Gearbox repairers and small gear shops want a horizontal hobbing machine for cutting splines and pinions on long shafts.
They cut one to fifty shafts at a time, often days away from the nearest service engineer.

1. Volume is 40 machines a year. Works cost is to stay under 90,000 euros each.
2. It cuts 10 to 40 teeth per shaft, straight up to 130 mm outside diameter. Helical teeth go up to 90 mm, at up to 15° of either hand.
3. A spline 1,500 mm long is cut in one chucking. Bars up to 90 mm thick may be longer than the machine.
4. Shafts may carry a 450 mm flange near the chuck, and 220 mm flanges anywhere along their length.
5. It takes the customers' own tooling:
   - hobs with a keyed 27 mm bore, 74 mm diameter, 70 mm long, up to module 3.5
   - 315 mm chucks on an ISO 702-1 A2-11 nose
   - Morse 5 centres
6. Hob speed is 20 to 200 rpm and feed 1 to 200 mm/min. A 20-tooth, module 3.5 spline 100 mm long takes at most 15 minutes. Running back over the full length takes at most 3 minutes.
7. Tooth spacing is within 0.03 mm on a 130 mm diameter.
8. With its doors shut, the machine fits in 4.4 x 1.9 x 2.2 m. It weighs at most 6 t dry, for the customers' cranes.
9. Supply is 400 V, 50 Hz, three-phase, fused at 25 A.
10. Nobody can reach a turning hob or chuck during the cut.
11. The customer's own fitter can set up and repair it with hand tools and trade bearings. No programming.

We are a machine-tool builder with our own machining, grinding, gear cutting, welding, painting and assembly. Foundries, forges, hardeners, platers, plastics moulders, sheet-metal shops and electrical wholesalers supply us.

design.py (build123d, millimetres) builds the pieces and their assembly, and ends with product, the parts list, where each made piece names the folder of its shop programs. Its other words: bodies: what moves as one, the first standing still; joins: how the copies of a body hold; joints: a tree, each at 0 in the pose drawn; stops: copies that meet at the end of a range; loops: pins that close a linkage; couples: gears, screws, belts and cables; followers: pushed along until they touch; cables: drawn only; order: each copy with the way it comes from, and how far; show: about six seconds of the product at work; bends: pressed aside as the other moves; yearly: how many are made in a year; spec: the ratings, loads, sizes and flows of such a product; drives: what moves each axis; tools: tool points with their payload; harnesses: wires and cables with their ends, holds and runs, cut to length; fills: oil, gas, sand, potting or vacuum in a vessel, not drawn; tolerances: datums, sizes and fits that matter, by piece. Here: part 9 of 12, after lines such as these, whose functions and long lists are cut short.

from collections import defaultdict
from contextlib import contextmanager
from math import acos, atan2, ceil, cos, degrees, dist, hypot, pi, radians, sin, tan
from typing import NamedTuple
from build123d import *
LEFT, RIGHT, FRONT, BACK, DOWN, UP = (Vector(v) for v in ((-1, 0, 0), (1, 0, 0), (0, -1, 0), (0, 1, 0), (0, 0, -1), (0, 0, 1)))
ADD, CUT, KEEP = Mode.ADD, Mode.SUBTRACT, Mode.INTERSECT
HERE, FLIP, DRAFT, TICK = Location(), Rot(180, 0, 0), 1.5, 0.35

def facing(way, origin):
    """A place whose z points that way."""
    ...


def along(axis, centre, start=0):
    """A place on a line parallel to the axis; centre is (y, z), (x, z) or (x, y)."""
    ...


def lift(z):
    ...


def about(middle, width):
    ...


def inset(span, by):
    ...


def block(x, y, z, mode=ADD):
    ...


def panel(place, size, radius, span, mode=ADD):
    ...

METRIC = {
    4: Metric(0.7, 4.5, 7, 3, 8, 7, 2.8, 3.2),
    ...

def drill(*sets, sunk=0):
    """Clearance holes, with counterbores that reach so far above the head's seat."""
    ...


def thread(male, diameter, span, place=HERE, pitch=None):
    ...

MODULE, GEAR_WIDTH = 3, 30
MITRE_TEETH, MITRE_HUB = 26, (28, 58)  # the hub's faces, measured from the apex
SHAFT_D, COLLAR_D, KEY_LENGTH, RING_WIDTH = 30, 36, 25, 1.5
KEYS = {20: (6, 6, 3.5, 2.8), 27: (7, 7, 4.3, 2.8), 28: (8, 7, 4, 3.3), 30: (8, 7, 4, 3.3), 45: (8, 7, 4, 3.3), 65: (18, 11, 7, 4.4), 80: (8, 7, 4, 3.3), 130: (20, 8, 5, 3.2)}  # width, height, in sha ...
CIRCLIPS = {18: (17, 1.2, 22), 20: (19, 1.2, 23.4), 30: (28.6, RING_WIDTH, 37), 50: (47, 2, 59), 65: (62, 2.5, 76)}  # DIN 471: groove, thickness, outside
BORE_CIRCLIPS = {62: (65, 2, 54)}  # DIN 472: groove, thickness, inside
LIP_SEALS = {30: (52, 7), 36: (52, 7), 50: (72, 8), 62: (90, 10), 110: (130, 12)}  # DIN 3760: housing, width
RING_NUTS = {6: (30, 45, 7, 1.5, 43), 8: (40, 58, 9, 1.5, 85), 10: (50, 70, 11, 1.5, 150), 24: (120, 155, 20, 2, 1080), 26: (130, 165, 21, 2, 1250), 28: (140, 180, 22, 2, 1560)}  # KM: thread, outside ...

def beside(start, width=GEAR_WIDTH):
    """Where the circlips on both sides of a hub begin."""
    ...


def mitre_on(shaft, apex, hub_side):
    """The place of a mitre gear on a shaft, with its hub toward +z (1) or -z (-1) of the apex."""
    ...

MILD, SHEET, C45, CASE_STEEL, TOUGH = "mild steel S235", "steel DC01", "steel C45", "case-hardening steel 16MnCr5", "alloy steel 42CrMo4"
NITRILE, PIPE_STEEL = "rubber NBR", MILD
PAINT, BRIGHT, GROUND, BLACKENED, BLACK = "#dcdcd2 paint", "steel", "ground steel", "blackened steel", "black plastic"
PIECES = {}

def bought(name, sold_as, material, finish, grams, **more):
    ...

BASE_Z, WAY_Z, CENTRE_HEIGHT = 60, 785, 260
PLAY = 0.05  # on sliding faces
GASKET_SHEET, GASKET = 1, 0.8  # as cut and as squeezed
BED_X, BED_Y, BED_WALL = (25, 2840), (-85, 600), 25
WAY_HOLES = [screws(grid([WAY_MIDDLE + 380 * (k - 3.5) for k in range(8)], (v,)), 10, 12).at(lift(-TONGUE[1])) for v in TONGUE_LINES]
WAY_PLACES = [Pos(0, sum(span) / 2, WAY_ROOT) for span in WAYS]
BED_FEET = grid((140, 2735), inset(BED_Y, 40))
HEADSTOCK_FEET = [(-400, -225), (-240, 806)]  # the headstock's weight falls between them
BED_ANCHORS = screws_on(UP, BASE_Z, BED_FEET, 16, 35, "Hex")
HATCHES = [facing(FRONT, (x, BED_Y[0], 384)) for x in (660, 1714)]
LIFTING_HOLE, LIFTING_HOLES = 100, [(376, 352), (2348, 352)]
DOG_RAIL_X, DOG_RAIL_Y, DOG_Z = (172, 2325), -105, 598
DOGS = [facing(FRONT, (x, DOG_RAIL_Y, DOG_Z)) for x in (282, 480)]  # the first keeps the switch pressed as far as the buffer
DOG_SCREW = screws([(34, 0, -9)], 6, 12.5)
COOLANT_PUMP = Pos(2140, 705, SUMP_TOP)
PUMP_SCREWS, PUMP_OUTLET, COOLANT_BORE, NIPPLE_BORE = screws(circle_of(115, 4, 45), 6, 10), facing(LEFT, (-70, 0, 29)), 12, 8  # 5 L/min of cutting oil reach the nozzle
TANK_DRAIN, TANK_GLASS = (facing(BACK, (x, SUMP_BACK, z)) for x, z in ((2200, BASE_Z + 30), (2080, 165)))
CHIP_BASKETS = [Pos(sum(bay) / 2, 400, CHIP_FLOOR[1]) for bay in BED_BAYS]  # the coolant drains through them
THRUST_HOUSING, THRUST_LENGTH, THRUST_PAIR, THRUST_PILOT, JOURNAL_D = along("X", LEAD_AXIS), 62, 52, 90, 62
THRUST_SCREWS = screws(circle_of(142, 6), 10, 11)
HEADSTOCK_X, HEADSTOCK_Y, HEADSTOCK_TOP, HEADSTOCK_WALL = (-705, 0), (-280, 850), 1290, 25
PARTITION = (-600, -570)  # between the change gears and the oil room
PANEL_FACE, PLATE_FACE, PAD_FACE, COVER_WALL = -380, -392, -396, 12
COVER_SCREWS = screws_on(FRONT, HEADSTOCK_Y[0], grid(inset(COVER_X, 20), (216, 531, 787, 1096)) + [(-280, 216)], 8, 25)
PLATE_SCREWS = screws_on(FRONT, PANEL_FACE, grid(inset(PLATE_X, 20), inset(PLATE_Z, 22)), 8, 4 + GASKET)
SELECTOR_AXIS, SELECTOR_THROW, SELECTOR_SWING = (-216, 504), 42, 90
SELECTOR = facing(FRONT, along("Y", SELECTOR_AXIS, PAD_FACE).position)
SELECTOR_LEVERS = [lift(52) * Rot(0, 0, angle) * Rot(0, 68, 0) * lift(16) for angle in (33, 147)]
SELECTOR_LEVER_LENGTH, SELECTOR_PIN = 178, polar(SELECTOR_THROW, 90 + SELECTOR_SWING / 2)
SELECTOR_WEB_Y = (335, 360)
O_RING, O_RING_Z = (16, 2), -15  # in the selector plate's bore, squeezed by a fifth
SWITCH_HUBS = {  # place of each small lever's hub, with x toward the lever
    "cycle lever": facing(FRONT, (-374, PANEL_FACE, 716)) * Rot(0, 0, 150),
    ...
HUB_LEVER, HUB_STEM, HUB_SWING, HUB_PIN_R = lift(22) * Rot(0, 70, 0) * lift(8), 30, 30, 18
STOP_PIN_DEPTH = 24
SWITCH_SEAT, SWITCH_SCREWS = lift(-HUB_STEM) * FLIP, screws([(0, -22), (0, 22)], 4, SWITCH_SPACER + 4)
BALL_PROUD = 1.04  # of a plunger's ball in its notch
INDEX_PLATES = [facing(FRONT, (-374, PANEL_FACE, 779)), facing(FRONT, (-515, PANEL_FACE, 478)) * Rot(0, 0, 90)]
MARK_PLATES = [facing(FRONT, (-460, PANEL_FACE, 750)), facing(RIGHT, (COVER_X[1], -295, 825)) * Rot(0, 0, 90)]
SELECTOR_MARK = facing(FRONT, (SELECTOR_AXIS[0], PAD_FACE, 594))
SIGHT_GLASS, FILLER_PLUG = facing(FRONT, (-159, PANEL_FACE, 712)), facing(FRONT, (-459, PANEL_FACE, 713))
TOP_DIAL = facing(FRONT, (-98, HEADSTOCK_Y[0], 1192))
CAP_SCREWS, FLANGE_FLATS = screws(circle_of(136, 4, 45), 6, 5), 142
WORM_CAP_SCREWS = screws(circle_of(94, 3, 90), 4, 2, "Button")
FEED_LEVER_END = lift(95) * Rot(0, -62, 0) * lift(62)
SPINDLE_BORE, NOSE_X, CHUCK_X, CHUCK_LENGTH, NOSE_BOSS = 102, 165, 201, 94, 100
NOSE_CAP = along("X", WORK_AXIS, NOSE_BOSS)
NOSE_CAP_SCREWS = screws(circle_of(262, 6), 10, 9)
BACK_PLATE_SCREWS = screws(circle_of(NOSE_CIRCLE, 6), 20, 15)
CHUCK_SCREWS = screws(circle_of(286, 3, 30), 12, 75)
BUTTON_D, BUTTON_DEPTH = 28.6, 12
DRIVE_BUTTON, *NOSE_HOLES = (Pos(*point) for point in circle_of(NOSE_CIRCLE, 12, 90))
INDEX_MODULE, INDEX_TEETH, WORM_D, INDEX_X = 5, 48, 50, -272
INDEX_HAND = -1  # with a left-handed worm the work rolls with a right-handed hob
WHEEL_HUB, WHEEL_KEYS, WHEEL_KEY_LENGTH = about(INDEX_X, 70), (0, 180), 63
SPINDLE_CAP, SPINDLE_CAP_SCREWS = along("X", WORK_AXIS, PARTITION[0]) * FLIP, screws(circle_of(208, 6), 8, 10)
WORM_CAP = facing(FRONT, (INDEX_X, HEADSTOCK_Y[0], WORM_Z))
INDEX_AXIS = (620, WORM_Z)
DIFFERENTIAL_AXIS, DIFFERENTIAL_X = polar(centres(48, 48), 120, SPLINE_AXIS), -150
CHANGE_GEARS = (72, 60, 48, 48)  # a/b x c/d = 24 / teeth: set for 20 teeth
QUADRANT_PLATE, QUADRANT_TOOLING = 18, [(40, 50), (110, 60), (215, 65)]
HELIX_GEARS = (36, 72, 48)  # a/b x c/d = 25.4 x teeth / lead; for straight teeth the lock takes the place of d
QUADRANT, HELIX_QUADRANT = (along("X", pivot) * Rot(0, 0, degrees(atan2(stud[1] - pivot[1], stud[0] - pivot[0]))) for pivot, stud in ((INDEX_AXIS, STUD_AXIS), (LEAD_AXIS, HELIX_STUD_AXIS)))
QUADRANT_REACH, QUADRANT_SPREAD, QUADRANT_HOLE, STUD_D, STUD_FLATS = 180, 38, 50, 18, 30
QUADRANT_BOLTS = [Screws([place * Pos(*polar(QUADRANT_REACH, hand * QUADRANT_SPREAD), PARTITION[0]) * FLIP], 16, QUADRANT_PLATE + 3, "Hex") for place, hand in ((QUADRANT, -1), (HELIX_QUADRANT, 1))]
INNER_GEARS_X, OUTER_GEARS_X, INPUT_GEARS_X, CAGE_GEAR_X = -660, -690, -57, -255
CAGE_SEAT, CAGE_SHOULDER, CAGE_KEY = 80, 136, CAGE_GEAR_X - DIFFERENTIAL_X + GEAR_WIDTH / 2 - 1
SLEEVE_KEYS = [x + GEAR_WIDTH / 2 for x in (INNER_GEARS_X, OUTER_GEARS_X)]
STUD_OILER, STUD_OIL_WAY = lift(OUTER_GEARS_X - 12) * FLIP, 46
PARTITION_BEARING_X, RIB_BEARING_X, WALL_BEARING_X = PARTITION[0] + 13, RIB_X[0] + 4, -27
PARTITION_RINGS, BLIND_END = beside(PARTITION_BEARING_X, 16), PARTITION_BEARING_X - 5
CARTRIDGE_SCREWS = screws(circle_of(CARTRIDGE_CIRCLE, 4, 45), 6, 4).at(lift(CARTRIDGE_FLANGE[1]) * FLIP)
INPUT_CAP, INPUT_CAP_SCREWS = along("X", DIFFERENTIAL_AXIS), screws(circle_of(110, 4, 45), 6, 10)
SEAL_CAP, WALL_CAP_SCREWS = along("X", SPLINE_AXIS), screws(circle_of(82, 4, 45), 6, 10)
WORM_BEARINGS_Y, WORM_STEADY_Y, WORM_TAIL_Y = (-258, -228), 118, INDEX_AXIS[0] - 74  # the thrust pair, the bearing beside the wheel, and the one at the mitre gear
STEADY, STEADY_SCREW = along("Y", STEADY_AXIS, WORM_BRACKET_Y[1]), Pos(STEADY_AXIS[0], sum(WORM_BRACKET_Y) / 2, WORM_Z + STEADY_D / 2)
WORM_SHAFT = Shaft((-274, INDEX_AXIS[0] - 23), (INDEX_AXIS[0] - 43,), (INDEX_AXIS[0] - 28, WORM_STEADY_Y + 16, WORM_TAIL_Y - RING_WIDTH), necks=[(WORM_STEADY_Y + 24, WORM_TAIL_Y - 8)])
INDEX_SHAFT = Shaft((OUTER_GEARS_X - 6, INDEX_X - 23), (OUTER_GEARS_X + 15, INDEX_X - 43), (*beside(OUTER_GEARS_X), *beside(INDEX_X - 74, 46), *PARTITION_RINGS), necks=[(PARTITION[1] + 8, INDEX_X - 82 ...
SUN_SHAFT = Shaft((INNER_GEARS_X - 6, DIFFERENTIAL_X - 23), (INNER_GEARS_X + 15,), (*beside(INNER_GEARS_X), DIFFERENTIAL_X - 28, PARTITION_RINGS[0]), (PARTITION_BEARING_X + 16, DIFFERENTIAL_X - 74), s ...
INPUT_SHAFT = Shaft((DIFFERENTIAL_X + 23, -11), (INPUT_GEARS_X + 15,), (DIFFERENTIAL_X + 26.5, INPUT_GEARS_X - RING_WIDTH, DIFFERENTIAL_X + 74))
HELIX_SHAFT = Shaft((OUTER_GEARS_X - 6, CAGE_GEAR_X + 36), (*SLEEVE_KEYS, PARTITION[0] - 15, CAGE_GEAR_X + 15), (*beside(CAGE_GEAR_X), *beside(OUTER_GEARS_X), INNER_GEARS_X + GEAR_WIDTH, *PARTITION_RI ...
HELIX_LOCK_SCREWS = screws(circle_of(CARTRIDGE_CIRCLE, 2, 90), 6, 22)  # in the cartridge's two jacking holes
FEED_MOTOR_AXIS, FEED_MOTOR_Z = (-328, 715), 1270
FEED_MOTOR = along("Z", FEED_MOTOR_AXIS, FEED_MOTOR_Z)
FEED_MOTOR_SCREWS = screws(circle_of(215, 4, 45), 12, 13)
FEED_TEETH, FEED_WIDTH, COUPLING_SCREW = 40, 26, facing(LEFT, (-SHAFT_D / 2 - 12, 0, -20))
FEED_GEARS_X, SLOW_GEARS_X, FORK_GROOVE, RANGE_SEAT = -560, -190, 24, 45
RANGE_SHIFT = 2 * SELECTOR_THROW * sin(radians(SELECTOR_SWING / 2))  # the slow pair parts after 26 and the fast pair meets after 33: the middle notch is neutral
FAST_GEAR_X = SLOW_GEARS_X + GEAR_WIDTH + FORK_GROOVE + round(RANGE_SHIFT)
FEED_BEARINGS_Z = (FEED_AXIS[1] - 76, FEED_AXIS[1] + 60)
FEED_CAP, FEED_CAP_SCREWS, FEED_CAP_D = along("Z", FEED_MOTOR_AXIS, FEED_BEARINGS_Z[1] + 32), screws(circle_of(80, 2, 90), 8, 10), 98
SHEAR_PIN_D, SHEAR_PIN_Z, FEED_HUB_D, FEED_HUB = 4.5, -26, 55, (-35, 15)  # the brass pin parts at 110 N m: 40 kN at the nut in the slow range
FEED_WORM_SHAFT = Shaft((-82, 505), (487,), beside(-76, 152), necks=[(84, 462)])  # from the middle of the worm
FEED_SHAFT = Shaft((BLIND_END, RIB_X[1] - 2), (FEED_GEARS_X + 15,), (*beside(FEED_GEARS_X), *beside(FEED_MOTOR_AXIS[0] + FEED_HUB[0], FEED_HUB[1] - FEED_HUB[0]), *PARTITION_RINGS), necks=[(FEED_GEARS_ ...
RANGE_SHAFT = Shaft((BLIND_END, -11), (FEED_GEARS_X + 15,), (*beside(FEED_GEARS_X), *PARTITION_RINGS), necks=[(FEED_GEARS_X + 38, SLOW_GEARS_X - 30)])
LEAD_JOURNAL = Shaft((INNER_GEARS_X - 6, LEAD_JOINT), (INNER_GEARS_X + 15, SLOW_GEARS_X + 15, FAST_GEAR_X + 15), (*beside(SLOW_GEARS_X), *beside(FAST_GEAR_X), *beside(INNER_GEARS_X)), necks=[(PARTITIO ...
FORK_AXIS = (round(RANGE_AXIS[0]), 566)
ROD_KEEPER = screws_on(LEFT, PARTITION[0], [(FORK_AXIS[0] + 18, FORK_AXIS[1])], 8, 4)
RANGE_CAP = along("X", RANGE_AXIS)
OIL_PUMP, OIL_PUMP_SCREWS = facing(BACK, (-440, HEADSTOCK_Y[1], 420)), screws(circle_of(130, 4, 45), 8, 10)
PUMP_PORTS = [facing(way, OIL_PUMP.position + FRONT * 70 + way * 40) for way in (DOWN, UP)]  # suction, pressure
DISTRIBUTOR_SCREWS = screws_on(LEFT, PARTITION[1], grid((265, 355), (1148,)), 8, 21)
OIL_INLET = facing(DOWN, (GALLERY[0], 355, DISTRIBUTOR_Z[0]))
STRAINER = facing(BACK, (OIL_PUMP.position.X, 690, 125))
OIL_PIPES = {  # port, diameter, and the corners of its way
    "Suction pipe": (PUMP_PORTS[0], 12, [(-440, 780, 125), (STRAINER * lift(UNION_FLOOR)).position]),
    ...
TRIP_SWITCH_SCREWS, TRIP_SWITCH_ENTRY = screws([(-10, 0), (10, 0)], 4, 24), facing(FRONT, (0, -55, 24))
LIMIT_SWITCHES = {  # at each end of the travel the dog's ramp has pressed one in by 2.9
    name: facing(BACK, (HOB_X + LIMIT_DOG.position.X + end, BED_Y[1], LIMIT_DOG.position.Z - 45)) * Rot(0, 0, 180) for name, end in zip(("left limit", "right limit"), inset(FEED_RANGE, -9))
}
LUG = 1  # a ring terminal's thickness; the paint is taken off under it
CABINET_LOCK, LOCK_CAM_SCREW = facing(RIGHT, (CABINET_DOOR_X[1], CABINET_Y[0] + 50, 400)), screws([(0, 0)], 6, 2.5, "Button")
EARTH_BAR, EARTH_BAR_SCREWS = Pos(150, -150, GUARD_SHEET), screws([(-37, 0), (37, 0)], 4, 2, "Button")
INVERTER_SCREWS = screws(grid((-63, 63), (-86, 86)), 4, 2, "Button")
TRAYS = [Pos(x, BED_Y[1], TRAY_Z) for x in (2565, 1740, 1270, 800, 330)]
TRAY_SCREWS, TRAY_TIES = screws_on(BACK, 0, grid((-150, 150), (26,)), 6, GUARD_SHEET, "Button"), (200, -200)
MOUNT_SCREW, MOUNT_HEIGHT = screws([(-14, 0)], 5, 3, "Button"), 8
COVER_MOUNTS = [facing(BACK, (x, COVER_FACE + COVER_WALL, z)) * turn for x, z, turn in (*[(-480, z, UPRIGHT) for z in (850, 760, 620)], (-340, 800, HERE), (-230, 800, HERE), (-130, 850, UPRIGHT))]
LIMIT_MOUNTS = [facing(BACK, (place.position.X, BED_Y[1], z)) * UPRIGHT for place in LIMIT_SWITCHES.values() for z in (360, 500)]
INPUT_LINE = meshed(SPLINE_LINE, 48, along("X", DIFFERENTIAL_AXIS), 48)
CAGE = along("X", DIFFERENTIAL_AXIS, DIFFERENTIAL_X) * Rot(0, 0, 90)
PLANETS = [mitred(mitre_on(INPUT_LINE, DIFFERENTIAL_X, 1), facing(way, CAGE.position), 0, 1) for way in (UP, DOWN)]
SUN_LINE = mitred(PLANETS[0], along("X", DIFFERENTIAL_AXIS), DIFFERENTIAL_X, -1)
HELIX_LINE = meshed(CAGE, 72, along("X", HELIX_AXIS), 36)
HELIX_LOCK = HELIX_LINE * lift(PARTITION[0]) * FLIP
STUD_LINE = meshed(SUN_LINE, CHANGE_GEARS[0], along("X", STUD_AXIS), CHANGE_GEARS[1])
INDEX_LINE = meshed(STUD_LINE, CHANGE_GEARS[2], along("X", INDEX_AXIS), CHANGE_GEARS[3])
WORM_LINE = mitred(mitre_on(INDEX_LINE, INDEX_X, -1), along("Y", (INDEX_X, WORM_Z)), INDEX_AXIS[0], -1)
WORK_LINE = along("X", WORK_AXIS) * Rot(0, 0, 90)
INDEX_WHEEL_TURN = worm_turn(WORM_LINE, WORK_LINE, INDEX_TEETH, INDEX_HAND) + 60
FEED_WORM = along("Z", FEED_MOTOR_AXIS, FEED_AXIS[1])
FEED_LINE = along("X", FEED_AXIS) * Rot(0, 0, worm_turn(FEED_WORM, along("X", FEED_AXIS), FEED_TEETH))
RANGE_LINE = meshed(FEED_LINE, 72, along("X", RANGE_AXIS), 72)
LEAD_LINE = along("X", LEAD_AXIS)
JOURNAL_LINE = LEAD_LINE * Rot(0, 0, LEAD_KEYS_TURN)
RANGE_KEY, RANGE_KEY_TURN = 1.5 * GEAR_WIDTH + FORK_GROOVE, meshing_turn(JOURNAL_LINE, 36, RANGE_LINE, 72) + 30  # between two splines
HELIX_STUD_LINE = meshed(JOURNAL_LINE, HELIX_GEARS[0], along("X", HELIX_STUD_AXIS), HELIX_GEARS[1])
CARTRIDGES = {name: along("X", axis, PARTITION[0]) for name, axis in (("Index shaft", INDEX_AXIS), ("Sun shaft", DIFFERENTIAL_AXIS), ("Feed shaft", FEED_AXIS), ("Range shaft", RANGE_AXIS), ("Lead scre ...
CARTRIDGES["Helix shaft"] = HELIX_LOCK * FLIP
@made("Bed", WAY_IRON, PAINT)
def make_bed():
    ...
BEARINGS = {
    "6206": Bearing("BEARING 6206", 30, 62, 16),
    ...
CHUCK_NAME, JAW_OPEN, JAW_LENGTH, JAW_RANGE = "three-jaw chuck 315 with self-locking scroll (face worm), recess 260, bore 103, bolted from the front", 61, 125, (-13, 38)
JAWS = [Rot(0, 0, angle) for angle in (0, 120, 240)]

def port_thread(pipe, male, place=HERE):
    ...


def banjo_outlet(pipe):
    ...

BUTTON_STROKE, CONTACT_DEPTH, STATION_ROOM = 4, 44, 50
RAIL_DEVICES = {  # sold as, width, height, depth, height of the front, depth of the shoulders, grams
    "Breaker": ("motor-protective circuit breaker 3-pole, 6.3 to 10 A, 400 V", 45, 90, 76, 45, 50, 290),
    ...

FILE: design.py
PIECES |= {name: {"bought": row[0], "material": "PA6-GF30 V0", "finish": "light grey plastic", "grams": row[-1]} for name, row in RAIL_DEVICES.items()}


def rail_grip(width):
    block((0, width), about(0, 32), (2, 7.5), CUT)
    block((0, width), about(0, 35.1), (6.5, 7.5), CUT)


def make_rail_device(name):
    _, width, height, depth, front, shoulders, _ = RAIL_DEVICES[name]
    with BuildPart() as device:
        block((0, width), about(0, height), (2, 7.5 + shoulders))
        block((0, width), about(0, front), (2, 7.5 + depth))
        rail_grip(width)
    return device.part


@bought("End stop", "end clamp for a 35 mm rail, with a steel spring clip, 10 wide", "PA6", "light grey plastic", 9)
def make_end_stop():
    with BuildPart() as bracket:
        block((0, 10), about(0, 46), (2, 24))
        rail_grip(10)
    return bracket.part


@bought("Earth bar", "earth terminal bar, 8 ways 16 mm2", "brass", "brass", 95)
def make_earth_bar():
    with BuildPart() as bar:
        panel(HERE, (86, 10), 1, (0, EARTH_BAR_SCREWS.grip))
        panel(HERE, (60, 10), 1, (0, 20))
        drill(EARTH_BAR_SCREWS)
    return bar.part


@bought("Inverter", "frequency inverter with encoder input, 4 kW, 400 V, 9.5 A, 140 x 184 x 158", "aluminium", "dark grey plastic", 2300)
def make_inverter():
    with BuildPart() as inverter:
        panel(HERE, (140, 184), 2, (0, INVERTER_SCREWS.grip))
        panel(HERE, (140, 160), 4, (0, 158))
        drill(INVERTER_SCREWS)
    return inverter.part


# ======================================================================================================================
# Putting together: each call enters copies, their body, their joins and their step of the order.
# Caps, cartridges and lids that hold oil and have no gasket are bedded on jointing paste, and screws and plugs whose holes reach the oil go in with thread sealant.
# Screws in what turns or shakes go in with thread locker, and bearings that no oil reaches are packed with grease; these films are not drawn or joined
# ======================================================================================================================
COPIES, BODY_OF, TAGGED, DATUM = defaultdict(list), {}, {}, {"frame": HERE}
JOINS, JOINTS, STOPS, LOOPS, COUPLES, FOLLOWERS, BENDS, BENCHES = [], [], [], [], [], [], [], [[]]
SCREW_STANDARDS = {"Cap": "ISO4762", "Hex": "ISO4017", "Button": "ISO7380", "Set": "ISO4026"}


def xyz(vector):
    return [round(v, 4) + 0 for v in vector]


def axis_of(place):
    return Plane(place).z_dir


def body_of(host):
    return BODY_OF.get(host, host)


def copy_of(piece, place, host, join=None):
    """A copy in the host's body; the host is a body, or a copy to which it may be joined."""
    COPIES[piece].append(DATUM[body_of(host)] * place)
    copy = f"{piece}-{len(COPIES[piece])}"
    BODY_OF[copy] = body_of(host)
    if join:
        JOINS.append([copy, host, join])
    return copy


def step(copies, place, moves, **more):
    """Moves lead from the place outward; a number is a move along its z."""
    moves = [move if isinstance(move, Vector) else axis_of(place) * move for move in moves]
    if len(moves) == 1:
        more |= {"from": xyz(moves[0].normalized()), "travel": round(moves[0].length, 1)}
    elif moves:
        more["path"] = [xyz(move) for move in moves]
    BENCHES[-1].append({"put": copies, **more})


def put(piece, place, host, *moves, join=None, **more):
    copy = copy_of(piece, place, host, join)
    step([copy], place, moves, **more)
    return copy


@contextmanager
def group(name, *moves, **more):
    BENCHES.append([])
    yield
    steps = BENCHES.pop()
    BENCHES[-1].append({"group": name, "steps": steps})
    step(["@" + name], HERE, moves, **more)


def stock(name, sold_as, **more):
    PIECES.setdefault(name, {"bought": sold_as, **more})
    return name


def screw(kind, size, length):
    return stock(f"{kind} screw M{size}x{length}", f"{SCREW_STANDARDS[kind]} M{size}x{length}")


def fasten(fixing, host, *then, nuts=()):
    """The screws of a set and their nuts, with the further moves that lead each out."""
    name = screw(fixing.kind, fixing.size, fixing.length)
    copies = [copy_of(name, seat * lift(fixing.grip), host) for seat in fixing.seats]
    step(copies, fixing.seats[0], (fixing.length + 1, *then))
    if fixing.behind:
        nut = stock(f"Nut M{fixing.size}", f"ISO4032 M{fixing.size}")
        step([copy_of(nut, seat * lift(-fixing.behind) * FLIP, host) for seat in fixing.seats], fixing.seats[0], (fixing.grip + fixing.behind - fixing.length - 1, *nuts))
    return copies


def fasten_from_sides(fixing, host):
    for seat in fixing.seats:
        fasten(fixing._replace(seats=[seat]), host, (FRONT if seat.position.Y < 0 else BACK) * 100)


def bolt_on(piece, place, host, fixing, *moves):
    copy = put(piece, place, host, *moves)
    fasten(fixing.at(place), host)
    return copy


def lay_gasket(piece, seat, host):
    return put(piece, seat * lift((GASKET - GASKET_SHEET) / 2), host, 200)


def tie_mounts(places, host, out, fixing=MOUNT_SCREW):
    step([copy_of("Tie mount", place, host) for place in places], places[0], (out,))
    fasten(fixing.at(*places), host, out)


def gib_screws(tips, host, *moves):
    """The short screw locks the long one."""
    for length, end in ((20, 20), (10, 30)):
        step([copy_of(screw("Set", 8, length), tip * lift(end), host) for tip in tips], tips[0], moves)


def earth_stud(tag, fixing, host, *out):
    """One nut holds the stud, and a second one the ring terminal."""
    fasten(fixing, host, nuts=out)
    TAGGED[tag], second = list(BODY_OF)[-1], fixing.seats[0] * lift(-fixing.behind - METRIC[fixing.size].nut - LUG) * FLIP
    put(f"Nut M{fixing.size}", second, host, 10, *out)


def pin(diameter, length, place, host, *moves):
    return put(stock(f"Pin {diameter}x{length}", f"ISO2338 {diameter}x{length}"), place, host, *moves, join="press")


def cross_pin(diameter, length, middle, host, way=-1):
    return pin(diameter, length, middle * Rot(90, 0, 0) * lift(-length / 2), host, way * (length + 20))


def key(place, host, shaft_d=SHAFT_D, length=KEY_LENGTH, then=()):
    width, height, *_ = KEYS[shaft_d]
    name = stock(f"Key {width}x{height}x{length}", f"round-ended parallel key DIN 6885, {width} x {height} x {length}", material=C45, finish=BRIGHT, grams=round(width * height * length / 135))
    return put(name, place, host, Plane(place).x_dir * 10, *then, join="press")


def circlip(place, host, *moves, shaft_d=SHAFT_D):
    groove, thickness, _ = CIRCLIPS[shaft_d]
    name = stock(f"Circlip {shaft_d}", f"shaft circlip DIN 471 {shaft_d} x {thickness}, groove {groove} x {thickness + 0.1:g}", material="spring steel", finish=BLACKENED, grams=round(shaft_d**2 / 280), flexible=True)
    return put(name, place, host, *moves)


def ring_nut(number, place, host, *moves):
    inside, _, width, pitch, grams = RING_NUTS[number]
    name = stock(f"Ring nut KM{number}", f"self-locking slotted ring nut KM{number} with a friction ring, M{inside} x {pitch}", material=C45, finish=BLACKENED, grams=grams, threads=[thread(False, inside, (0, width), pitch=pitch)])
    return put(name, place, host, *moves)


def bore_circlip(place, host, *moves, housing_d=62):
    groove, thickness, _ = BORE_CIRCLIPS[housing_d]
    name = stock(f"Bore circlip {housing_d}", f"bore circlip DIN 472 {housing_d} x {thickness}, groove {groove}", material="spring steel", finish=BLACKENED, grams=round(housing_d**2 / 340), flexible=True)
    return put(name, place, host, *moves)


def washer(size, place, host, *moves):
    return put(stock(f"Washer M{size}", f"ISO7089 M{size}"), place, host, *moves)


def lip_seal(shaft_d, place, host, *moves):
    """The place's z points away from the oil."""
    housing, width = LIP_SEALS[shaft_d]
    name = stock(f"Lip seal {shaft_d}", f"radial shaft seal DIN 3760 A {shaft_d} x {housing} x {width}, NBR", material=NITRILE, finish="black rubber", grams=round((housing**2 - shaft_d**2) * width / 750))
    return put(name, place, host, *moves, join="press")


def union(pipe, port, host, *then):
    name = stock(f"Union {pipe}", f"straight cutting-ring coupling for {pipe} mm pipe, {'G 1/8' if pipe == 6 else 'G 3/8'}", material="mild steel", finish="zinc steel", grams=5 * pipe, threads=[port_thread(pipe, True)])
    return put(name, port, host, 16, *then)


def banjo(pipe, port, host):
    """Its hollow bolt is screwed in while the ring keeps its direction."""
    name = stock(f"Banjo {pipe}", f"banjo coupling with sealing rings for {pipe} mm pipe, {'G 1/8, with throttle' if pipe == 6 else 'G 3/8'}", material="mild steel", finish="zinc steel", grams=pipe**2 + 15, threads=[port_thread(pipe, True)])
    return copy_of(name, port, host)


def hose_tail(tag, mouth, coupling):
    TAGGED[tag] = put("Hose tail", mouth, coupling, 16, join="crimp")


def hose_port(tag, pipe, port, host):
    """Nylon hose goes straight into the cutting ring; thicker hose has a tail."""
    TAGGED[tag] = banjo(pipe, port, host)
    step([TAGGED[tag]], port, (16,))
    if pipe > 6:
        hose_tail(tag, port * banjo_outlet(pipe), TAGGED[tag])


def bearing(code, place, shaft, housing, *moves):
    entry, rings = BEARINGS[code], []
    for k, (ring, host) in enumerate((("shaft", shaft), ("housing", housing))):
        more = {"material": "bearing steel 100Cr6", "finish": GROUND, "grams": entry.grams[k]} if entry.grams else {}
        rings.append(copy_of(stock(f"Bearing {code} {ring} ring", entry.sold_as, **more), place, host, None if entry.sold_as.startswith("thrust") else "press"))
    step(rings, place, moves)


def joint(name, kind, host, place, span=None, datum=None, **more):
    """A joint along the place's z, and the body of the same name that it moves."""
    place, DATUM[name] = DATUM[body_of(host)] * place, datum or DATUM[body_of(host)]
    JOINTS.append({"name": name, "type": kind, "on": body_of(host), "moves": name, "at": xyz(place.position), "axis": xyz(axis_of(place)), **({"range": list(span)} if span else {}), **more})
    return name


def stops(name, *pairs):
    """The copies that meet at the two ends of a joint's range; one pair may serve both."""
    span = next(one["range"] for one in JOINTS if one["name"] == name)
    STOPS.extend({"joint": name, "at": end, "between": list(pair)} for end, pair in zip(span, (pairs[0], pairs[-1])) if pair)


def couple(follower, driver, ratio, **more):
    COUPLES.append({"follows": BODY_OF[follower], "drive": BODY_OF[driver], "ratio": ratio, "between": [follower, driver], **more})


def pin_in_slot(slotted, crank, place, way):
    place = DATUM[body_of(crank)] * place
    LOOPS.append({"between": [body_of(slotted), body_of(crank)], "type": "slot", "at": xyz(place.position), "axis": xyz(axis_of(place)), "along": xyz(way)})


def keyed(piece, line, shaft, body):
    """The first step of a shaft's group: the shaft and its keys."""
    copy = put(piece, line, body)
    keys_on(line, shaft, copy)
    return copy


def carried(piece, line, shaft, body, case):
    """The first steps of the group of a shaft that a cartridge in the partition locates: shaft, bearing, cartridge and seal."""
    copy, place = put(piece, line, body), CARTRIDGES[piece]
    left, right = (end - PARTITION_BEARING_X for end in inset(shaft.span, -40))
    cartridge = copy_of("Bearing cartridge", place, case)
    if PARTITION_RINGS[1] in shaft.rings:
        circlip(line * lift(PARTITION_RINGS[1]), copy, left)
    bearing("6206", line * lift(PARTITION_BEARING_X), copy, cartridge, left)
    circlip(line * lift(PARTITION_RINGS[0]), copy, left)
    step([cartridge], place, (left,))
    bore_circlip(line * lift(PARTITION_RINGS[1]), cartridge, right)
    if shaft.span[0] != BLIND_END:
        lip_seal(SHAFT_D, place * lift(10.5) * FLIP, cartridge, -left)
    return copy


def cap_cartridge(piece):
    """Shuts the cartridge that went in last; until then an anvil backs the shaft's blind end, while its far bearing is pressed on."""
    put("Cartridge end cap", CARTRIDGES[piece] * FLIP, f"Bearing cartridge-{len(COPIES['Bearing cartridge'])}", 150, join="press")


def keys_on(line, shaft, copy):
    for middle in shaft.keys:
        key(line * lift(middle), copy)


def gear(teeth, place, host, *moves):
    return put(f"Gear {teeth}", place, host, *moves)


def unit(fixed, moving, place, host, body, *moves):
    """A bought unit of two parts."""
    copies = [copy_of(fixed, place, host), copy_of(moving, place, body)]
    step(copies, place, moves)
    return copies


def push_button(name, pieces, place, host):
    stops(name, unit(*pieces, place, host, joint(name, "slide", host, place * FLIP, (0, BUTTON_STROKE)), 30))


def rotary_switch(name, pieces, place, host, swing):
    stops(name, unit(*pieces, place, host, joint(name, "hinge", host, place, swing), 30))


def trip_switch(name, place, host, *dogs):
    TAGGED[name], plunger = unit("Trip switch", "Trip plunger", place, host, joint(name, "slide", host, place * Pos(0, 31, 12.5) * Rot(90, 0, 0), (0, 6)), 20)
    stops(name, (TAGGED[name], plunger))
    fasten(TRIP_SWITCH_SCREWS.at(place), host)
    FOLLOWERS.append({"joint": name, "between": [plunger, *dogs], "toward": -1})


def quarter_turn_lock(name, place, door, wall):
    stops(name, unit("Lock barrel", "Lock spindle", place, door, joint(name, "hinge", door, place, (0, 90)), 40))
    put("Lock nut", place * lift(-wall) * FLIP, door, 40)
    bolt_on("Lock cam", place * lift(-30.1) * FLIP, name, LOCK_CAM_SCREW, 10)


def detent(name, place, host, pressed=0):
    """The stop pin and the ball plunger behind a hub; where there is no notch, the ball stands pressed in."""
    stop_pin = pin(6, 28, place * Pos(-HUB_PIN_R, 0, -STOP_PIN_DEPTH), host, 30)
    seat = place * Pos(HUB_PIN_R, 0, 0)
    ball = copy_of("Plunger ball", seat * lift(-pressed), joint(name + " ball", "slide", host, seat * FLIP, (-pressed, round(1.5 - pressed, 2))))
    step([copy_of("Plunger body", seat, host), ball], seat, (30,))
    return stop_pin, ball


def seat_hub(hub, stop_pin, ball):
    next(one for one in JOINTS if one["name"] == BODY_OF[hub])["holds_by"] = [ball, hub]
    FOLLOWERS.append({"joint": BODY_OF[ball], "between": [ball, hub], "toward": -1})
    stops(BODY_OF[hub], (hub, stop_pin))


# ---- Bed
def fit_bed():
    wedges = [copy_of("Levelling wedge", Pos(x, y, BASE_Z) * Rot(0, 0, 0 if y < 0 else 180), "frame") for x, y in BED_FEET + HEADSTOCK_FEET]
    step(wedges, HERE, ())
    bed = put("Bed", HERE, "frame", UP * 100)
    fasten_from_sides(BED_ANCHORS, bed)
    for piece, places, fixing in (("Outer way", WAY_PLACES[::3], WAY_HOLES[0]), ("Inner way", WAY_PLACES[1:3], WAY_HOLES[1])):
        for place in places:
            way = bolt_on(piece, place, bed, fixing, 50)
            put("Way inlay", Pos(0, fixing.at(place).seats[0].position.Y, WAY_Z), way, 20, join="glue")
    for centre in LIFTING_HOLES:
        for way, y in zip((FRONT, BACK), BED_Y):
            put("Lifting hole cover", facing(way, along("Y", centre, y).position), bed, 40, join="press")
    for name, place in zip(("left hatch", "right hatch"), HATCHES):
        put("Chip hatch", place, joint(name, "slide", bed, place, (0, 60), loose=True), 60)
    for place in DOGS:
        put("T-nut", place * DOG_SCREW.seats[0], bed, RIGHT * (DOG_RAIL_X[1] - place.position.X), FRONT * 60)
        bolt_on("Trip dog", place, bed, DOG_SCREW, 40)
    bolt_on("Coolant pump", COOLANT_PUMP, bed, PUMP_SCREWS, 200)
    for place in TRAYS:
        bolt_on("Cable tray", place, bed, TRAY_SCREWS, BACK * 30)
    put("Oil plug", TANK_DRAIN, bed, 30)
    put("Sight glass", TANK_GLASS, bed, 30)
    for k, place in enumerate(CHIP_BASKETS):
        put("Chip basket", place, bed, UP * 190, FRONT * 180, *([] if k else [RIGHT * 250]), UP * 450, join="rests")
    for name, place in LIMIT_SWITCHES.items():
        trip_switch(name, place, bed, "Trip dog-3")
    tie_mounts(LIMIT_MOUNTS, bed, 20)


# ---- Headstock
def fit_feed_drive(case):
    joint("feed worm", "hinge", case, FEED_WORM)
    with group("feed worm", UP * 720):
        worm = put("Feed worm", FEED_WORM, "feed worm")
        for z, ring, out in zip(FEED_BEARINGS_Z, FEED_WORM_SHAFT.rings, (-30, 460)):
            bearing("6206", along("Z", FEED_MOTOR_AXIS, z), worm, case, out)
            circlip(FEED_WORM * lift(ring), worm, out)
        key(FEED_WORM * lift(FEED_WORM_SHAFT.keys[0]), worm)
        put("Feed worm cap", FEED_CAP, case, 450)
        put("Feed coupling", FEED_WORM * lift(FEED_WORM_SHAFT.span[1]), worm, 50)
        put(screw("Set", 8, 10), FEED_WORM * lift(FEED_WORM_SHAFT.span[1]) * COUPLING_SCREW * lift(-2), worm, 20)
    fasten(FEED_CAP_SCREWS.at(FEED_CAP), case, UP * 520)
    unit("Feed motor", "Feed motor shaft", FEED_MOTOR, case, worm, 100)
    fasten(FEED_MOTOR_SCREWS.at(FEED_MOTOR), case)

    joint("feed shaft", "hinge", case, FEED_LINE * lift(FEED_GEARS_X))
    wheel = put("Feed wheel", FEED_LINE * lift(FEED_MOTOR_AXIS[0]), "feed shaft", FRONT * 1000)
    driver = gear(72, FEED_LINE * lift(FEED_GEARS_X), wheel, RIGHT * 100, BACK * 350)
    with group("feed shaft", LEFT * 460):
        shaft = carried("Feed shaft", FEED_LINE, FEED_SHAFT, wheel, case)
        keys_on(FEED_LINE, FEED_SHAFT, shaft)
    for x in FEED_SHAFT.rings[:4]:
        circlip(FEED_LINE * lift(x), shaft, FRONT * 40)
    JOINS.append([put("Shear pin", FEED_LINE * along("X", (0, FEED_MOTOR_AXIS[0] + SHEAR_PIN_Z), -FEED_HUB_D / 2), shaft, -70, FRONT * 900, join="press"), wheel, "press"])
    bearing("6206", FEED_LINE * lift(RIB_BEARING_X), shaft, case, 40, BACK * 260)
    cap_cartridge("Feed shaft")

    joint("range shaft", "hinge", case, RANGE_LINE * lift(FEED_GEARS_X))
    joint("range fork", "slide", case, along("X", FORK_AXIS, SLOW_GEARS_X), (0, round(RANGE_SHIFT, 2)))
    joint("range gear", "hinge", "range fork", RANGE_LINE * lift(SLOW_GEARS_X))
    put("Range fork", HERE, "range fork", UP * 800)
    put("Fork rod", along("X", FORK_AXIS, PARTITION[0]), case, -700, join="press")
    put("Keeper washer", ROD_KEEPER.seats[0], case, 120)
    fasten(ROD_KEEPER, case, LEFT * 120)
    with group("range gear", UP * 150, FRONT * 820):
        cluster = put("Range gear", RANGE_LINE * lift(SLOW_GEARS_X), "range gear")
        key(RANGE_LINE * Rot(0, 0, RANGE_KEY_TURN) * Pos((RANGE_SEAT - SHAFT_D) / 2, 0, SLOW_GEARS_X + RANGE_KEY), cluster)
        put("Range wheel", RANGE_LINE * lift(SLOW_GEARS_X + GEAR_WIDTH + FORK_GROOVE) * Rot(0, 0, RANGE_KEY_TURN), cluster, 40, join="press")
    driven = gear(72, RANGE_LINE * lift(FEED_GEARS_X), "range shaft", RIGHT * 100, FRONT * 820)
    with group("range shaft", LEFT * 700):
        shaft = carried("Range shaft", RANGE_LINE, RANGE_SHAFT, driven, case)
        keys_on(RANGE_LINE, RANGE_SHAFT, shaft)
    for x in RANGE_SHAFT.rings[:2]:
        circlip(RANGE_LINE * lift(x), shaft, UP * 40)
    bearing("6206", RANGE_LINE * lift(WALL_BEARING_X), shaft, case, 60)
    cap_cartridge("Range shaft")
    bolt_on("Bearing cap", RANGE_CAP, case, WALL_CAP_SCREWS, 30)

    joint("lead screw", "hinge", case, LEAD_LINE)
    slow = gear(72, JOURNAL_LINE * lift(SLOW_GEARS_X), "lead screw", LEFT * 60, FRONT * 660)
    gear(36, JOURNAL_LINE * lift(FAST_GEAR_X), slow, LEFT * 20, FRONT * 620)
    with group("lead screw journal", RIGHT * 710):
        journal = put("Lead screw journal", JOURNAL_LINE, slow)
        housing = copy_of("Thrust housing", THRUST_HOUSING, case)
        bearing("30208", LEAD_LINE * lift(THRUST_PAIR - BEARINGS["30208"].width), journal, housing, -740)
        step([housing], THRUST_HOUSING, (-740,))
        bearing("30208", LEAD_LINE * lift(BEARINGS["30208"].width) * FLIP, journal, housing, 700)
        ring_nut(8, JOURNAL_LINE * FLIP, journal, 680)
        lip_seal(JOURNAL_D, THRUST_HOUSING * lift(THRUST_PAIR), housing, 300)
        for x in LEAD_JOURNAL.keys[1:]:
            key(JOURNAL_LINE * lift(x), journal)
    fasten(THRUST_SCREWS.at(THRUST_HOUSING), case)
    for x in LEAD_JOURNAL.rings[:4]:
        circlip(LEAD_LINE * lift(x), journal, FRONT * 40)
    with group("journal cartridge", LEFT * 150):
        cartridge = put("Bearing cartridge", CARTRIDGES["Lead screw journal"], case)
        bearing("6206", LEAD_LINE * lift(PARTITION_BEARING_X), journal, cartridge, 30)
        bore_circlip(LEAD_LINE * lift(PARTITION_RINGS[1]), cartridge, 20)
        lip_seal(SHAFT_D, CARTRIDGES["Lead screw journal"] * lift(10.5) * FLIP, cartridge, 20)
    key(JOURNAL_LINE * lift(LEAD_JOURNAL.keys[0]), journal)
    couple(cluster, slow, -72 / 36)  # the slow range; at the selector's other end the range wheel drives the small gear, four times as fast
    couple(shaft, cluster, 1)
    couple(driver, driven, -1)
    couple(worm, wheel, -FEED_TEETH)


def fit_differential(case):
    put("Cage bush", CAGE * lift(-150), case, 60, BACK * 240, join="press")
    BODY_OF["Input shaft-1"] = joint("input shaft", "hinge", case, INPUT_LINE * lift(INPUT_GEARS_X))
    joint("sun shaft", "hinge", case, SUN_LINE * lift(CAGE_GEAR_X))
    with group("differential", RIGHT * 45, UP * 200, LEFT * 45, BACK * 320):
        cage = put("Differential cage", CAGE, case)
        key(CAGE * Pos((CAGE_SEAT - SHAFT_D) / 2, 0, CAGE_KEY), cage)
        put("Cage gear", CAGE * lift(CAGE_GEAR_X - DIFFERENTIAL_X), cage, -90, join="press")
        with group("bevel set", Plane(CAGE).y_dir * 130):
            planets = []
            for name, place in zip(("upper planet", "lower planet"), PLANETS):
                with group(name, axis_of(place) * 40):
                    planets.append(put("Planet gear", place, joint(name, "hinge", cage, place)))
                    put("Planet bush", place, planets[-1], 60, join="press")
            first = put("Sun gear", mitre_on(INPUT_LINE, DIFFERENTIAL_X, 1), "input shaft", 40)
            second = put("Sun gear", mitre_on(SUN_LINE, DIFFERENTIAL_X, -1), "sun shaft", 40)
        put("Planet pin", PLANETS[0] * lift(-78), cage, 170, join="press")
        bearing("6206", INPUT_LINE * lift(DIFFERENTIAL_X + MITRE_HUB[1]), "Input shaft-1", cage, 30)
    with group("sun shaft", LEFT * 540):
        shaft = carried("Sun shaft", SUN_LINE, SUN_SHAFT, second, case)
        bearing("6206", SUN_LINE * lift(SUN_SHAFT.collar[1]), shaft, cage, 60)
        keys_on(SUN_LINE, SUN_SHAFT, shaft)
    circlip(SUN_LINE * lift(SUN_SHAFT.rings[2]), shaft, 5)
    gear(48, INPUT_LINE * lift(INPUT_GEARS_X), first, UP * 200, LEFT * 100, BACK * 280)
    with group("input shaft", RIGHT * 140):
        shaft = keyed("Input shaft", INPUT_LINE, INPUT_SHAFT, first)
    for x, out in zip(INPUT_SHAFT.rings, (-5, -5, 5)):
        circlip(INPUT_LINE * lift(x), shaft, out)
    with group("input bearing", RIGHT * 60):
        bearing("6206", INPUT_LINE * lift(WALL_BEARING_X), shaft, put("Input bearing cap", INPUT_CAP, case), -30)
    fasten(INPUT_CAP_SCREWS.at(INPUT_CAP), case)
    for planet in planets:
        couple(planet, first, -1)
    couple(second, planets[0], 1)

    gear(36, HELIX_LINE * lift(CAGE_GEAR_X), case, RIGHT * 40, UP * 120, FRONT * 860)
    with group("helix shaft", LEFT * 500):
        shaft = carried("Helix shaft", HELIX_LINE, HELIX_SHAFT, case, case)
        bearing("6206", HELIX_LINE * lift(RIB_BEARING_X), shaft, case, 70)
        keys_on(HELIX_LINE, HELIX_SHAFT, shaft)
    for x in HELIX_SHAFT.rings[:2]:
        circlip(HELIX_LINE * lift(x), shaft, FRONT * 40)


def fit_oil_supply(case):
    """Pump, strainer, pressure pipe and distributor; gives the coupling of each pipe."""
    pump = put("Oil pump", OIL_PUMP, case, 120)
    for seat in OIL_PUMP_SCREWS.at(OIL_PUMP).seats:
        fasten(OIL_PUMP_SCREWS._replace(seats=[seat]), case, seat.position - OIL_PUMP.position, BACK * 300)
    unions = {"Suction pipe": union(12, PUMP_PORTS[0], pump), "Pressure pipe": union(12, PUMP_PORTS[1], pump, UP * 120, BACK * 100)}
    with group("suction pipe", DOWN * 15, FRONT * 600, UP * 200, FRONT * 520):
        suction = put("Suction pipe", HERE, unions["Suction pipe"], join="crimp")
        put("Strainer", STRAINER, suction, -20, join="crimp")
    pressure = put("Pressure pipe", HERE, unions["Pressure pipe"], UP * 85, RIGHT * 45, BACK * 520, join="crimp")
    with group("distributor", UP * 20, RIGHT * 40, UP * 240):
        body = put("Oil distributor", HERE, case)
        JOINS.append([pressure, union(12, OIL_INLET, body), "crimp"])
        unions |= {name: union(pipe, port, body) for name, (port, pipe, _) in OIL_PIPES.items() if pipe == 6}
    fasten(DISTRIBUTOR_SCREWS, case, LEFT * 120)
    return unions


def fit_oil_pipes(unions, ways):
    for name, moves in ways.items():
        put(name, HERE, unions[name], *moves, join="crimp")


def fit_work_spindle(case):
    joint("index worm", "hinge", case, WORM_LINE)
    joint("index shaft", "hinge", case, INDEX_LINE * lift(PARTITION[1]))
    joint("work spindle", "hinge", case, WORK_LINE)
    driven = put("Mitre gear", mitre_on(WORM_LINE, INDEX_AXIS[0], -1), "index worm", DOWN * 90, RIGHT * 60, BACK * 300)
    driver = put("Mitre gear", mitre_on(INDEX_LINE, INDEX_X, -1), "index shaft", BACK * 20, DOWN * 90, RIGHT * 60, BACK * 260)
    with group("index shaft", LEFT * 420):
        shaft = carried("Index shaft", INDEX_LINE, INDEX_SHAFT, driver, case)
        circlip(INDEX_LINE * lift(INDEX_SHAFT.rings[1]), shaft, -50)
        circlip(INDEX_LINE * lift(INDEX_SHAFT.rings[2]), shaft, 60)
        bearing("6206", INDEX_LINE * lift(INDEX_X - 74), shaft, case, 60)
        keys_on(INDEX_LINE, INDEX_SHAFT, shaft)
    circlip(INDEX_LINE * lift(INDEX_SHAFT.rings[3]), shaft, 6)
    steady = put("Worm eccentric", STEADY, case, 40, UP * 200)
    put(screw("Set", 8, 10), STEADY_SCREW * lift(10), case, 100)
    with group("index worm", FRONT * 890):
        worm = put("Index worm", WORM_LINE, driven)
        bearing("6206", WORM_LINE * lift(WORM_STEADY_Y), worm, steady, 490)
        for y in WORM_SHAFT.rings[1:]:
            circlip(WORM_LINE * lift(y), worm, WORM_SHAFT.span[1] - y + 10)
        bearing("6206", WORM_LINE * lift(WORM_TAIL_Y), worm, case, 60)
        key(WORM_LINE * lift(WORM_SHAFT.keys[0]), worm)
        sleeve = copy_of("Worm bearing sleeve", WORM_CAP, case)
        bearing("30206", WORM_LINE * lift(WORM_BEARINGS_Y[1]), worm, sleeve, -80)
        step([sleeve], WORM_CAP, (90,))
        bearing("30206", WORM_LINE * lift(WORM_BEARINGS_Y[0] + BEARINGS["30206"].width) * FLIP, worm, sleeve, 60)
        ring_nut(6, WORM_LINE * lift(WORM_BEARINGS_Y[0]) * FLIP, worm, 40)
    fasten(CAP_SCREWS.at(WORM_CAP), case)
    bolt_on("Worm cap", WORM_CAP * lift(12), case, WORM_CAP_SCREWS, 40)
    circlip(WORM_LINE * lift(WORM_SHAFT.rings[0]), worm, 6)

    bearing("51128", WORK_LINE * lift(-12) * FLIP, "work spindle", case, LEFT * 100, UP * 340)
    wheel = put("Index wheel", WORK_LINE * lift(INDEX_X) * Rot(0, 0, INDEX_WHEEL_TURN), "work spindle", DOWN * 130, FRONT * 420)
    ring_nut(26, WORK_LINE * lift(WHEEL_HUB[0]) * FLIP, wheel, LEFT * 30, UP * 340)
    ring_nut(28, WORK_LINE * lift(-43) * FLIP, wheel, LEFT * 60, UP * 340)
    with group("work spindle", RIGHT * 850):
        spindle = put("Work spindle", WORK_LINE, wheel)
        put("Drive button", WORK_LINE * DRIVE_BUTTON * lift(NOSE_X - BUTTON_DEPTH), spindle, 30, join="press")
        with group("nose cap", LEFT * 860):
            bolt_on("Nose cap", NOSE_CAP, case, NOSE_CAP_SCREWS)
        bearing("NN3030", WORK_LINE * lift(44), spindle, case, -840)
        bearing("51128", WORK_LINE * lift(13), spindle, case, -790)
        JOINS.extend([f"Bearing 51128 shaft ring-{k}", spindle, "press"] for k in (1, 2))
        for angle in WHEEL_KEYS:
            key(WORK_LINE * lift(INDEX_X) * Rot(0, 0, INDEX_WHEEL_TURN + angle), spindle, 130, WHEEL_KEY_LENGTH)
    bearing("NN3024", WORK_LINE * lift(PARTITION[0]), spindle, case, -190)
    ring_nut(24, WORK_LINE * lift(PARTITION[0]) * FLIP, spindle, 140)
    lip_seal(110, SPINDLE_CAP * lift(29), bolt_on("Spindle cap", SPINDLE_CAP, case, SPINDLE_CAP_SCREWS, 140), 110)
    bolt_on("Chuck back plate", WORK_LINE * lift(NOSE_X), spindle, BACK_PLATE_SCREWS, 40)
    place = WORK_LINE * lift(CHUCK_X)
    chuck = copy_of("Chuck body", place, spindle)
    slides = [joint(f"jaw {k + 1}", "slide", chuck, place * jaw * lift(CHUCK_LENGTH) * Rot(0, 90, 0), JAW_RANGE, holds_by=[f"Chuck jaw-{k + 1}", chuck]) for k, jaw in enumerate(JAWS)]
    step([chuck, *[copy_of("Chuck jaw", place * jaw, slide) for jaw, slide in zip(JAWS, slides)]], place, (40,))
    fasten(CHUCK_SCREWS.at(place), spindle)
    couple(driven, driver, -1)
    couple(wheel, worm, INDEX_HAND / INDEX_TEETH)

def fit_quadrant(piece, place, line, bolt, case):
    """A quadrant with its stud; gives the keyed sleeve that carries two gears."""
    with group(piece.lower(), LEFT * 130):
        plate = put(piece, place, case)
        put("Quadrant pivot", place, plate, 30, join="press")
        stud = put("Change gear stud", line, case, -30)
        put(stock("Thin nut M16", "ISO4035 M16"), Pos(line.position - place.position) * place * lift(PARTITION[0] - 10), case, 20)
    washer(16, bolt.seats[0] * lift(QUADRANT_PLATE), case, 100)
    fasten(bolt, case, LEFT * 60)
    sleeve = put("Change gear sleeve", line, joint("change gear stud" if piece == "Quadrant" else "helix stud", "hinge", case, line * lift(INNER_GEARS_X)), -100)
    for x in SLEEVE_KEYS:
        key(line * lift(x), sleeve)
    circlip(line * lift(OUTER_GEARS_X - 6.25), stud, -20, shaft_d=STUD_D)
    put("Ball oiler", line * STUD_OILER, stud, 20, join="press")
    return sleeve


def fit_gear_train(teeth, first, stud, last=None):
    """Change gears from the first shaft over a stud to the last; each is given as its line and its body."""
    seats = [(*first, INNER_GEARS_X), (*stud, INNER_GEARS_X), (*stud, OUTER_GEARS_X)] + ([(*last, OUTER_GEARS_X)] if last else [])
    circlip(first[0] * lift(INNER_GEARS_X + GEAR_WIDTH), first[1], -90)
    gears = [gear(count, line * lift(x), host, -100) for count, (line, host, x) in zip(teeth, seats)]
    for line, host, x in (seats[0], *seats[2:]):
        circlip(line * lift(x - RING_WIDTH), host, -60)
    for k in range(0, len(gears) - 1, 2):
        couple(gears[k + 1], gears[k], -teeth[k] / teeth[k + 1])


def fit_change_gears(case):
    fasten(CARTRIDGE_SCREWS.at(*CARTRIDGES.values()), case)
    bolt_on("Helix lock", HELIX_LOCK, case, HELIX_LOCK_SCREWS, 120)
    for x in beside(OUTER_GEARS_X)[::-1]:
        circlip(HELIX_LINE * lift(x), case, -60)
    sleeve = fit_quadrant("Quadrant", QUADRANT, STUD_LINE, QUADRANT_BOLTS[0], case)
    helix_sleeve = fit_quadrant("Helix quadrant", HELIX_QUADRANT, HELIX_STUD_LINE, QUADRANT_BOLTS[1], case)
    fit_gear_train(CHANGE_GEARS, (SUN_LINE, "sun shaft"), (STUD_LINE, sleeve), (INDEX_LINE, "index shaft"))
    fit_gear_train(HELIX_GEARS, (JOURNAL_LINE, "lead screw"), (HELIX_STUD_LINE, helix_sleeve))


def small_lever(name, hub_piece, place, host):
    stop_pin, ball = detent(name, place, host, BALL_PROUD if name == "rate dial" else 0)
    with group(name + " hub", axis_of(place) * 60):
        hub = put(hub_piece, place, joint(name, "hinge", host, place, (-HUB_SWING, HUB_SWING)))
        put("Hub stem", place, hub, -20, join="press")
    circlip(place * lift(-HUB_STEM - 1.25), hub, -30, shaft_d=20)
    seat_hub(hub, stop_pin, ball)
    switch = "Potentiometer" if name == "rate dial" else "Lever switch"
    put("Switch spacer", place * SWITCH_SEAT, host, 80)
    unit(switch, switch + " shaft", place * SWITCH_SEAT, host, hub, 80)
    fasten(SWITCH_SCREWS.at(place * SWITCH_SEAT), host)
    if name == "cycle lever":
        put("Hub ring", place, hub, 60, join="press")
    if name == "feed lever":
        put("Feed lever", place * HUB_LEVER, hub, 40, join="glue")  # all levers are set with thread locker
        put("Feed knob", place * HUB_LEVER * FEED_LEVER_END, hub, 20)
    else:
        put("Short lever", place * HUB_LEVER, hub, 40, join="glue")


def fit_controls(case):
    end = SELECTOR * lift(PAD_FACE - SELECTOR_WEB_Y[1] - PLAY)
    with group("selector crank", DOWN * 200, FRONT * 720):
        crank = put("Selector crank", end, joint("selector", "hinge", case, SELECTOR, (-SELECTOR_SWING, 0)))
        pin(10, 45, end * Pos(*SELECTOR_PIN, -45.5), crank, -30)
    pin_in_slot("range fork", crank, end * Pos(*SELECTOR_PIN, -34), UP)
    shaft = put("Selector shaft", SELECTOR, crank, 700)
    cross_pin(6, 50, end * lift(PLAY - 11), crank, 1)
    put(stock("O-ring", "ORING {}x{}".format(*O_RING)), SELECTOR * lift(O_RING_Z), shaft, 80)
    lay_gasket("Front gasket", facing(FRONT, (0, HEADSTOCK_Y[0], 0)), case)
    with group("front cover", FRONT * 200):
        cover = put("Front cover", HERE, case)
        for name, place in SWITCH_HUBS.items():
            small_lever(name, "Lever hub", place, cover)
        for piece, places in (("Index plate", INDEX_PLATES), ("Mark plate", MARK_PLATES)):
            for place in places:
                put(piece, place, cover, 5, join="glue")
        put("Sight glass", SIGHT_GLASS, cover, 30)
        put("Oil plug", FILLER_PLUG, cover, 30)
        tie_mounts(COVER_MOUNTS, cover, 100)
    fasten(COVER_SCREWS, case, FRONT * 60)
    with group("rate dial", FRONT * 100):
        small_lever("rate dial", "Rate dial", TOP_DIAL * lift(12), put("Dial flange", TOP_DIAL, case))
    fasten(CAP_SCREWS.at(TOP_DIAL), case)

    lay_gasket("Selector gasket", facing(FRONT, (0, PANEL_FACE, 0)), case)
    plate = bolt_on("Selector plate", HERE, case, PLATE_SCREWS, FRONT * 100)
    put("Mark plate", SELECTOR_MARK, plate, 5, join="glue")
    stop_pin, ball = detent("selector", SELECTOR, plate)
    hub = put("Selector hub", SELECTOR, shaft, 80)
    cross_pin(6, 50, SELECTOR * lift(34), shaft)
    put("Selector dial", SELECTOR, hub, 90, join="press")
    for place in SELECTOR_LEVERS:
        put("Selector lever", SELECTOR * place, hub, 40, join="glue")
        put("Selector knob", SELECTOR * place * lift(SELECTOR_LEVER_LENGTH - 14), hub, 20)
    seat_hub(hub, stop_pin, ball)
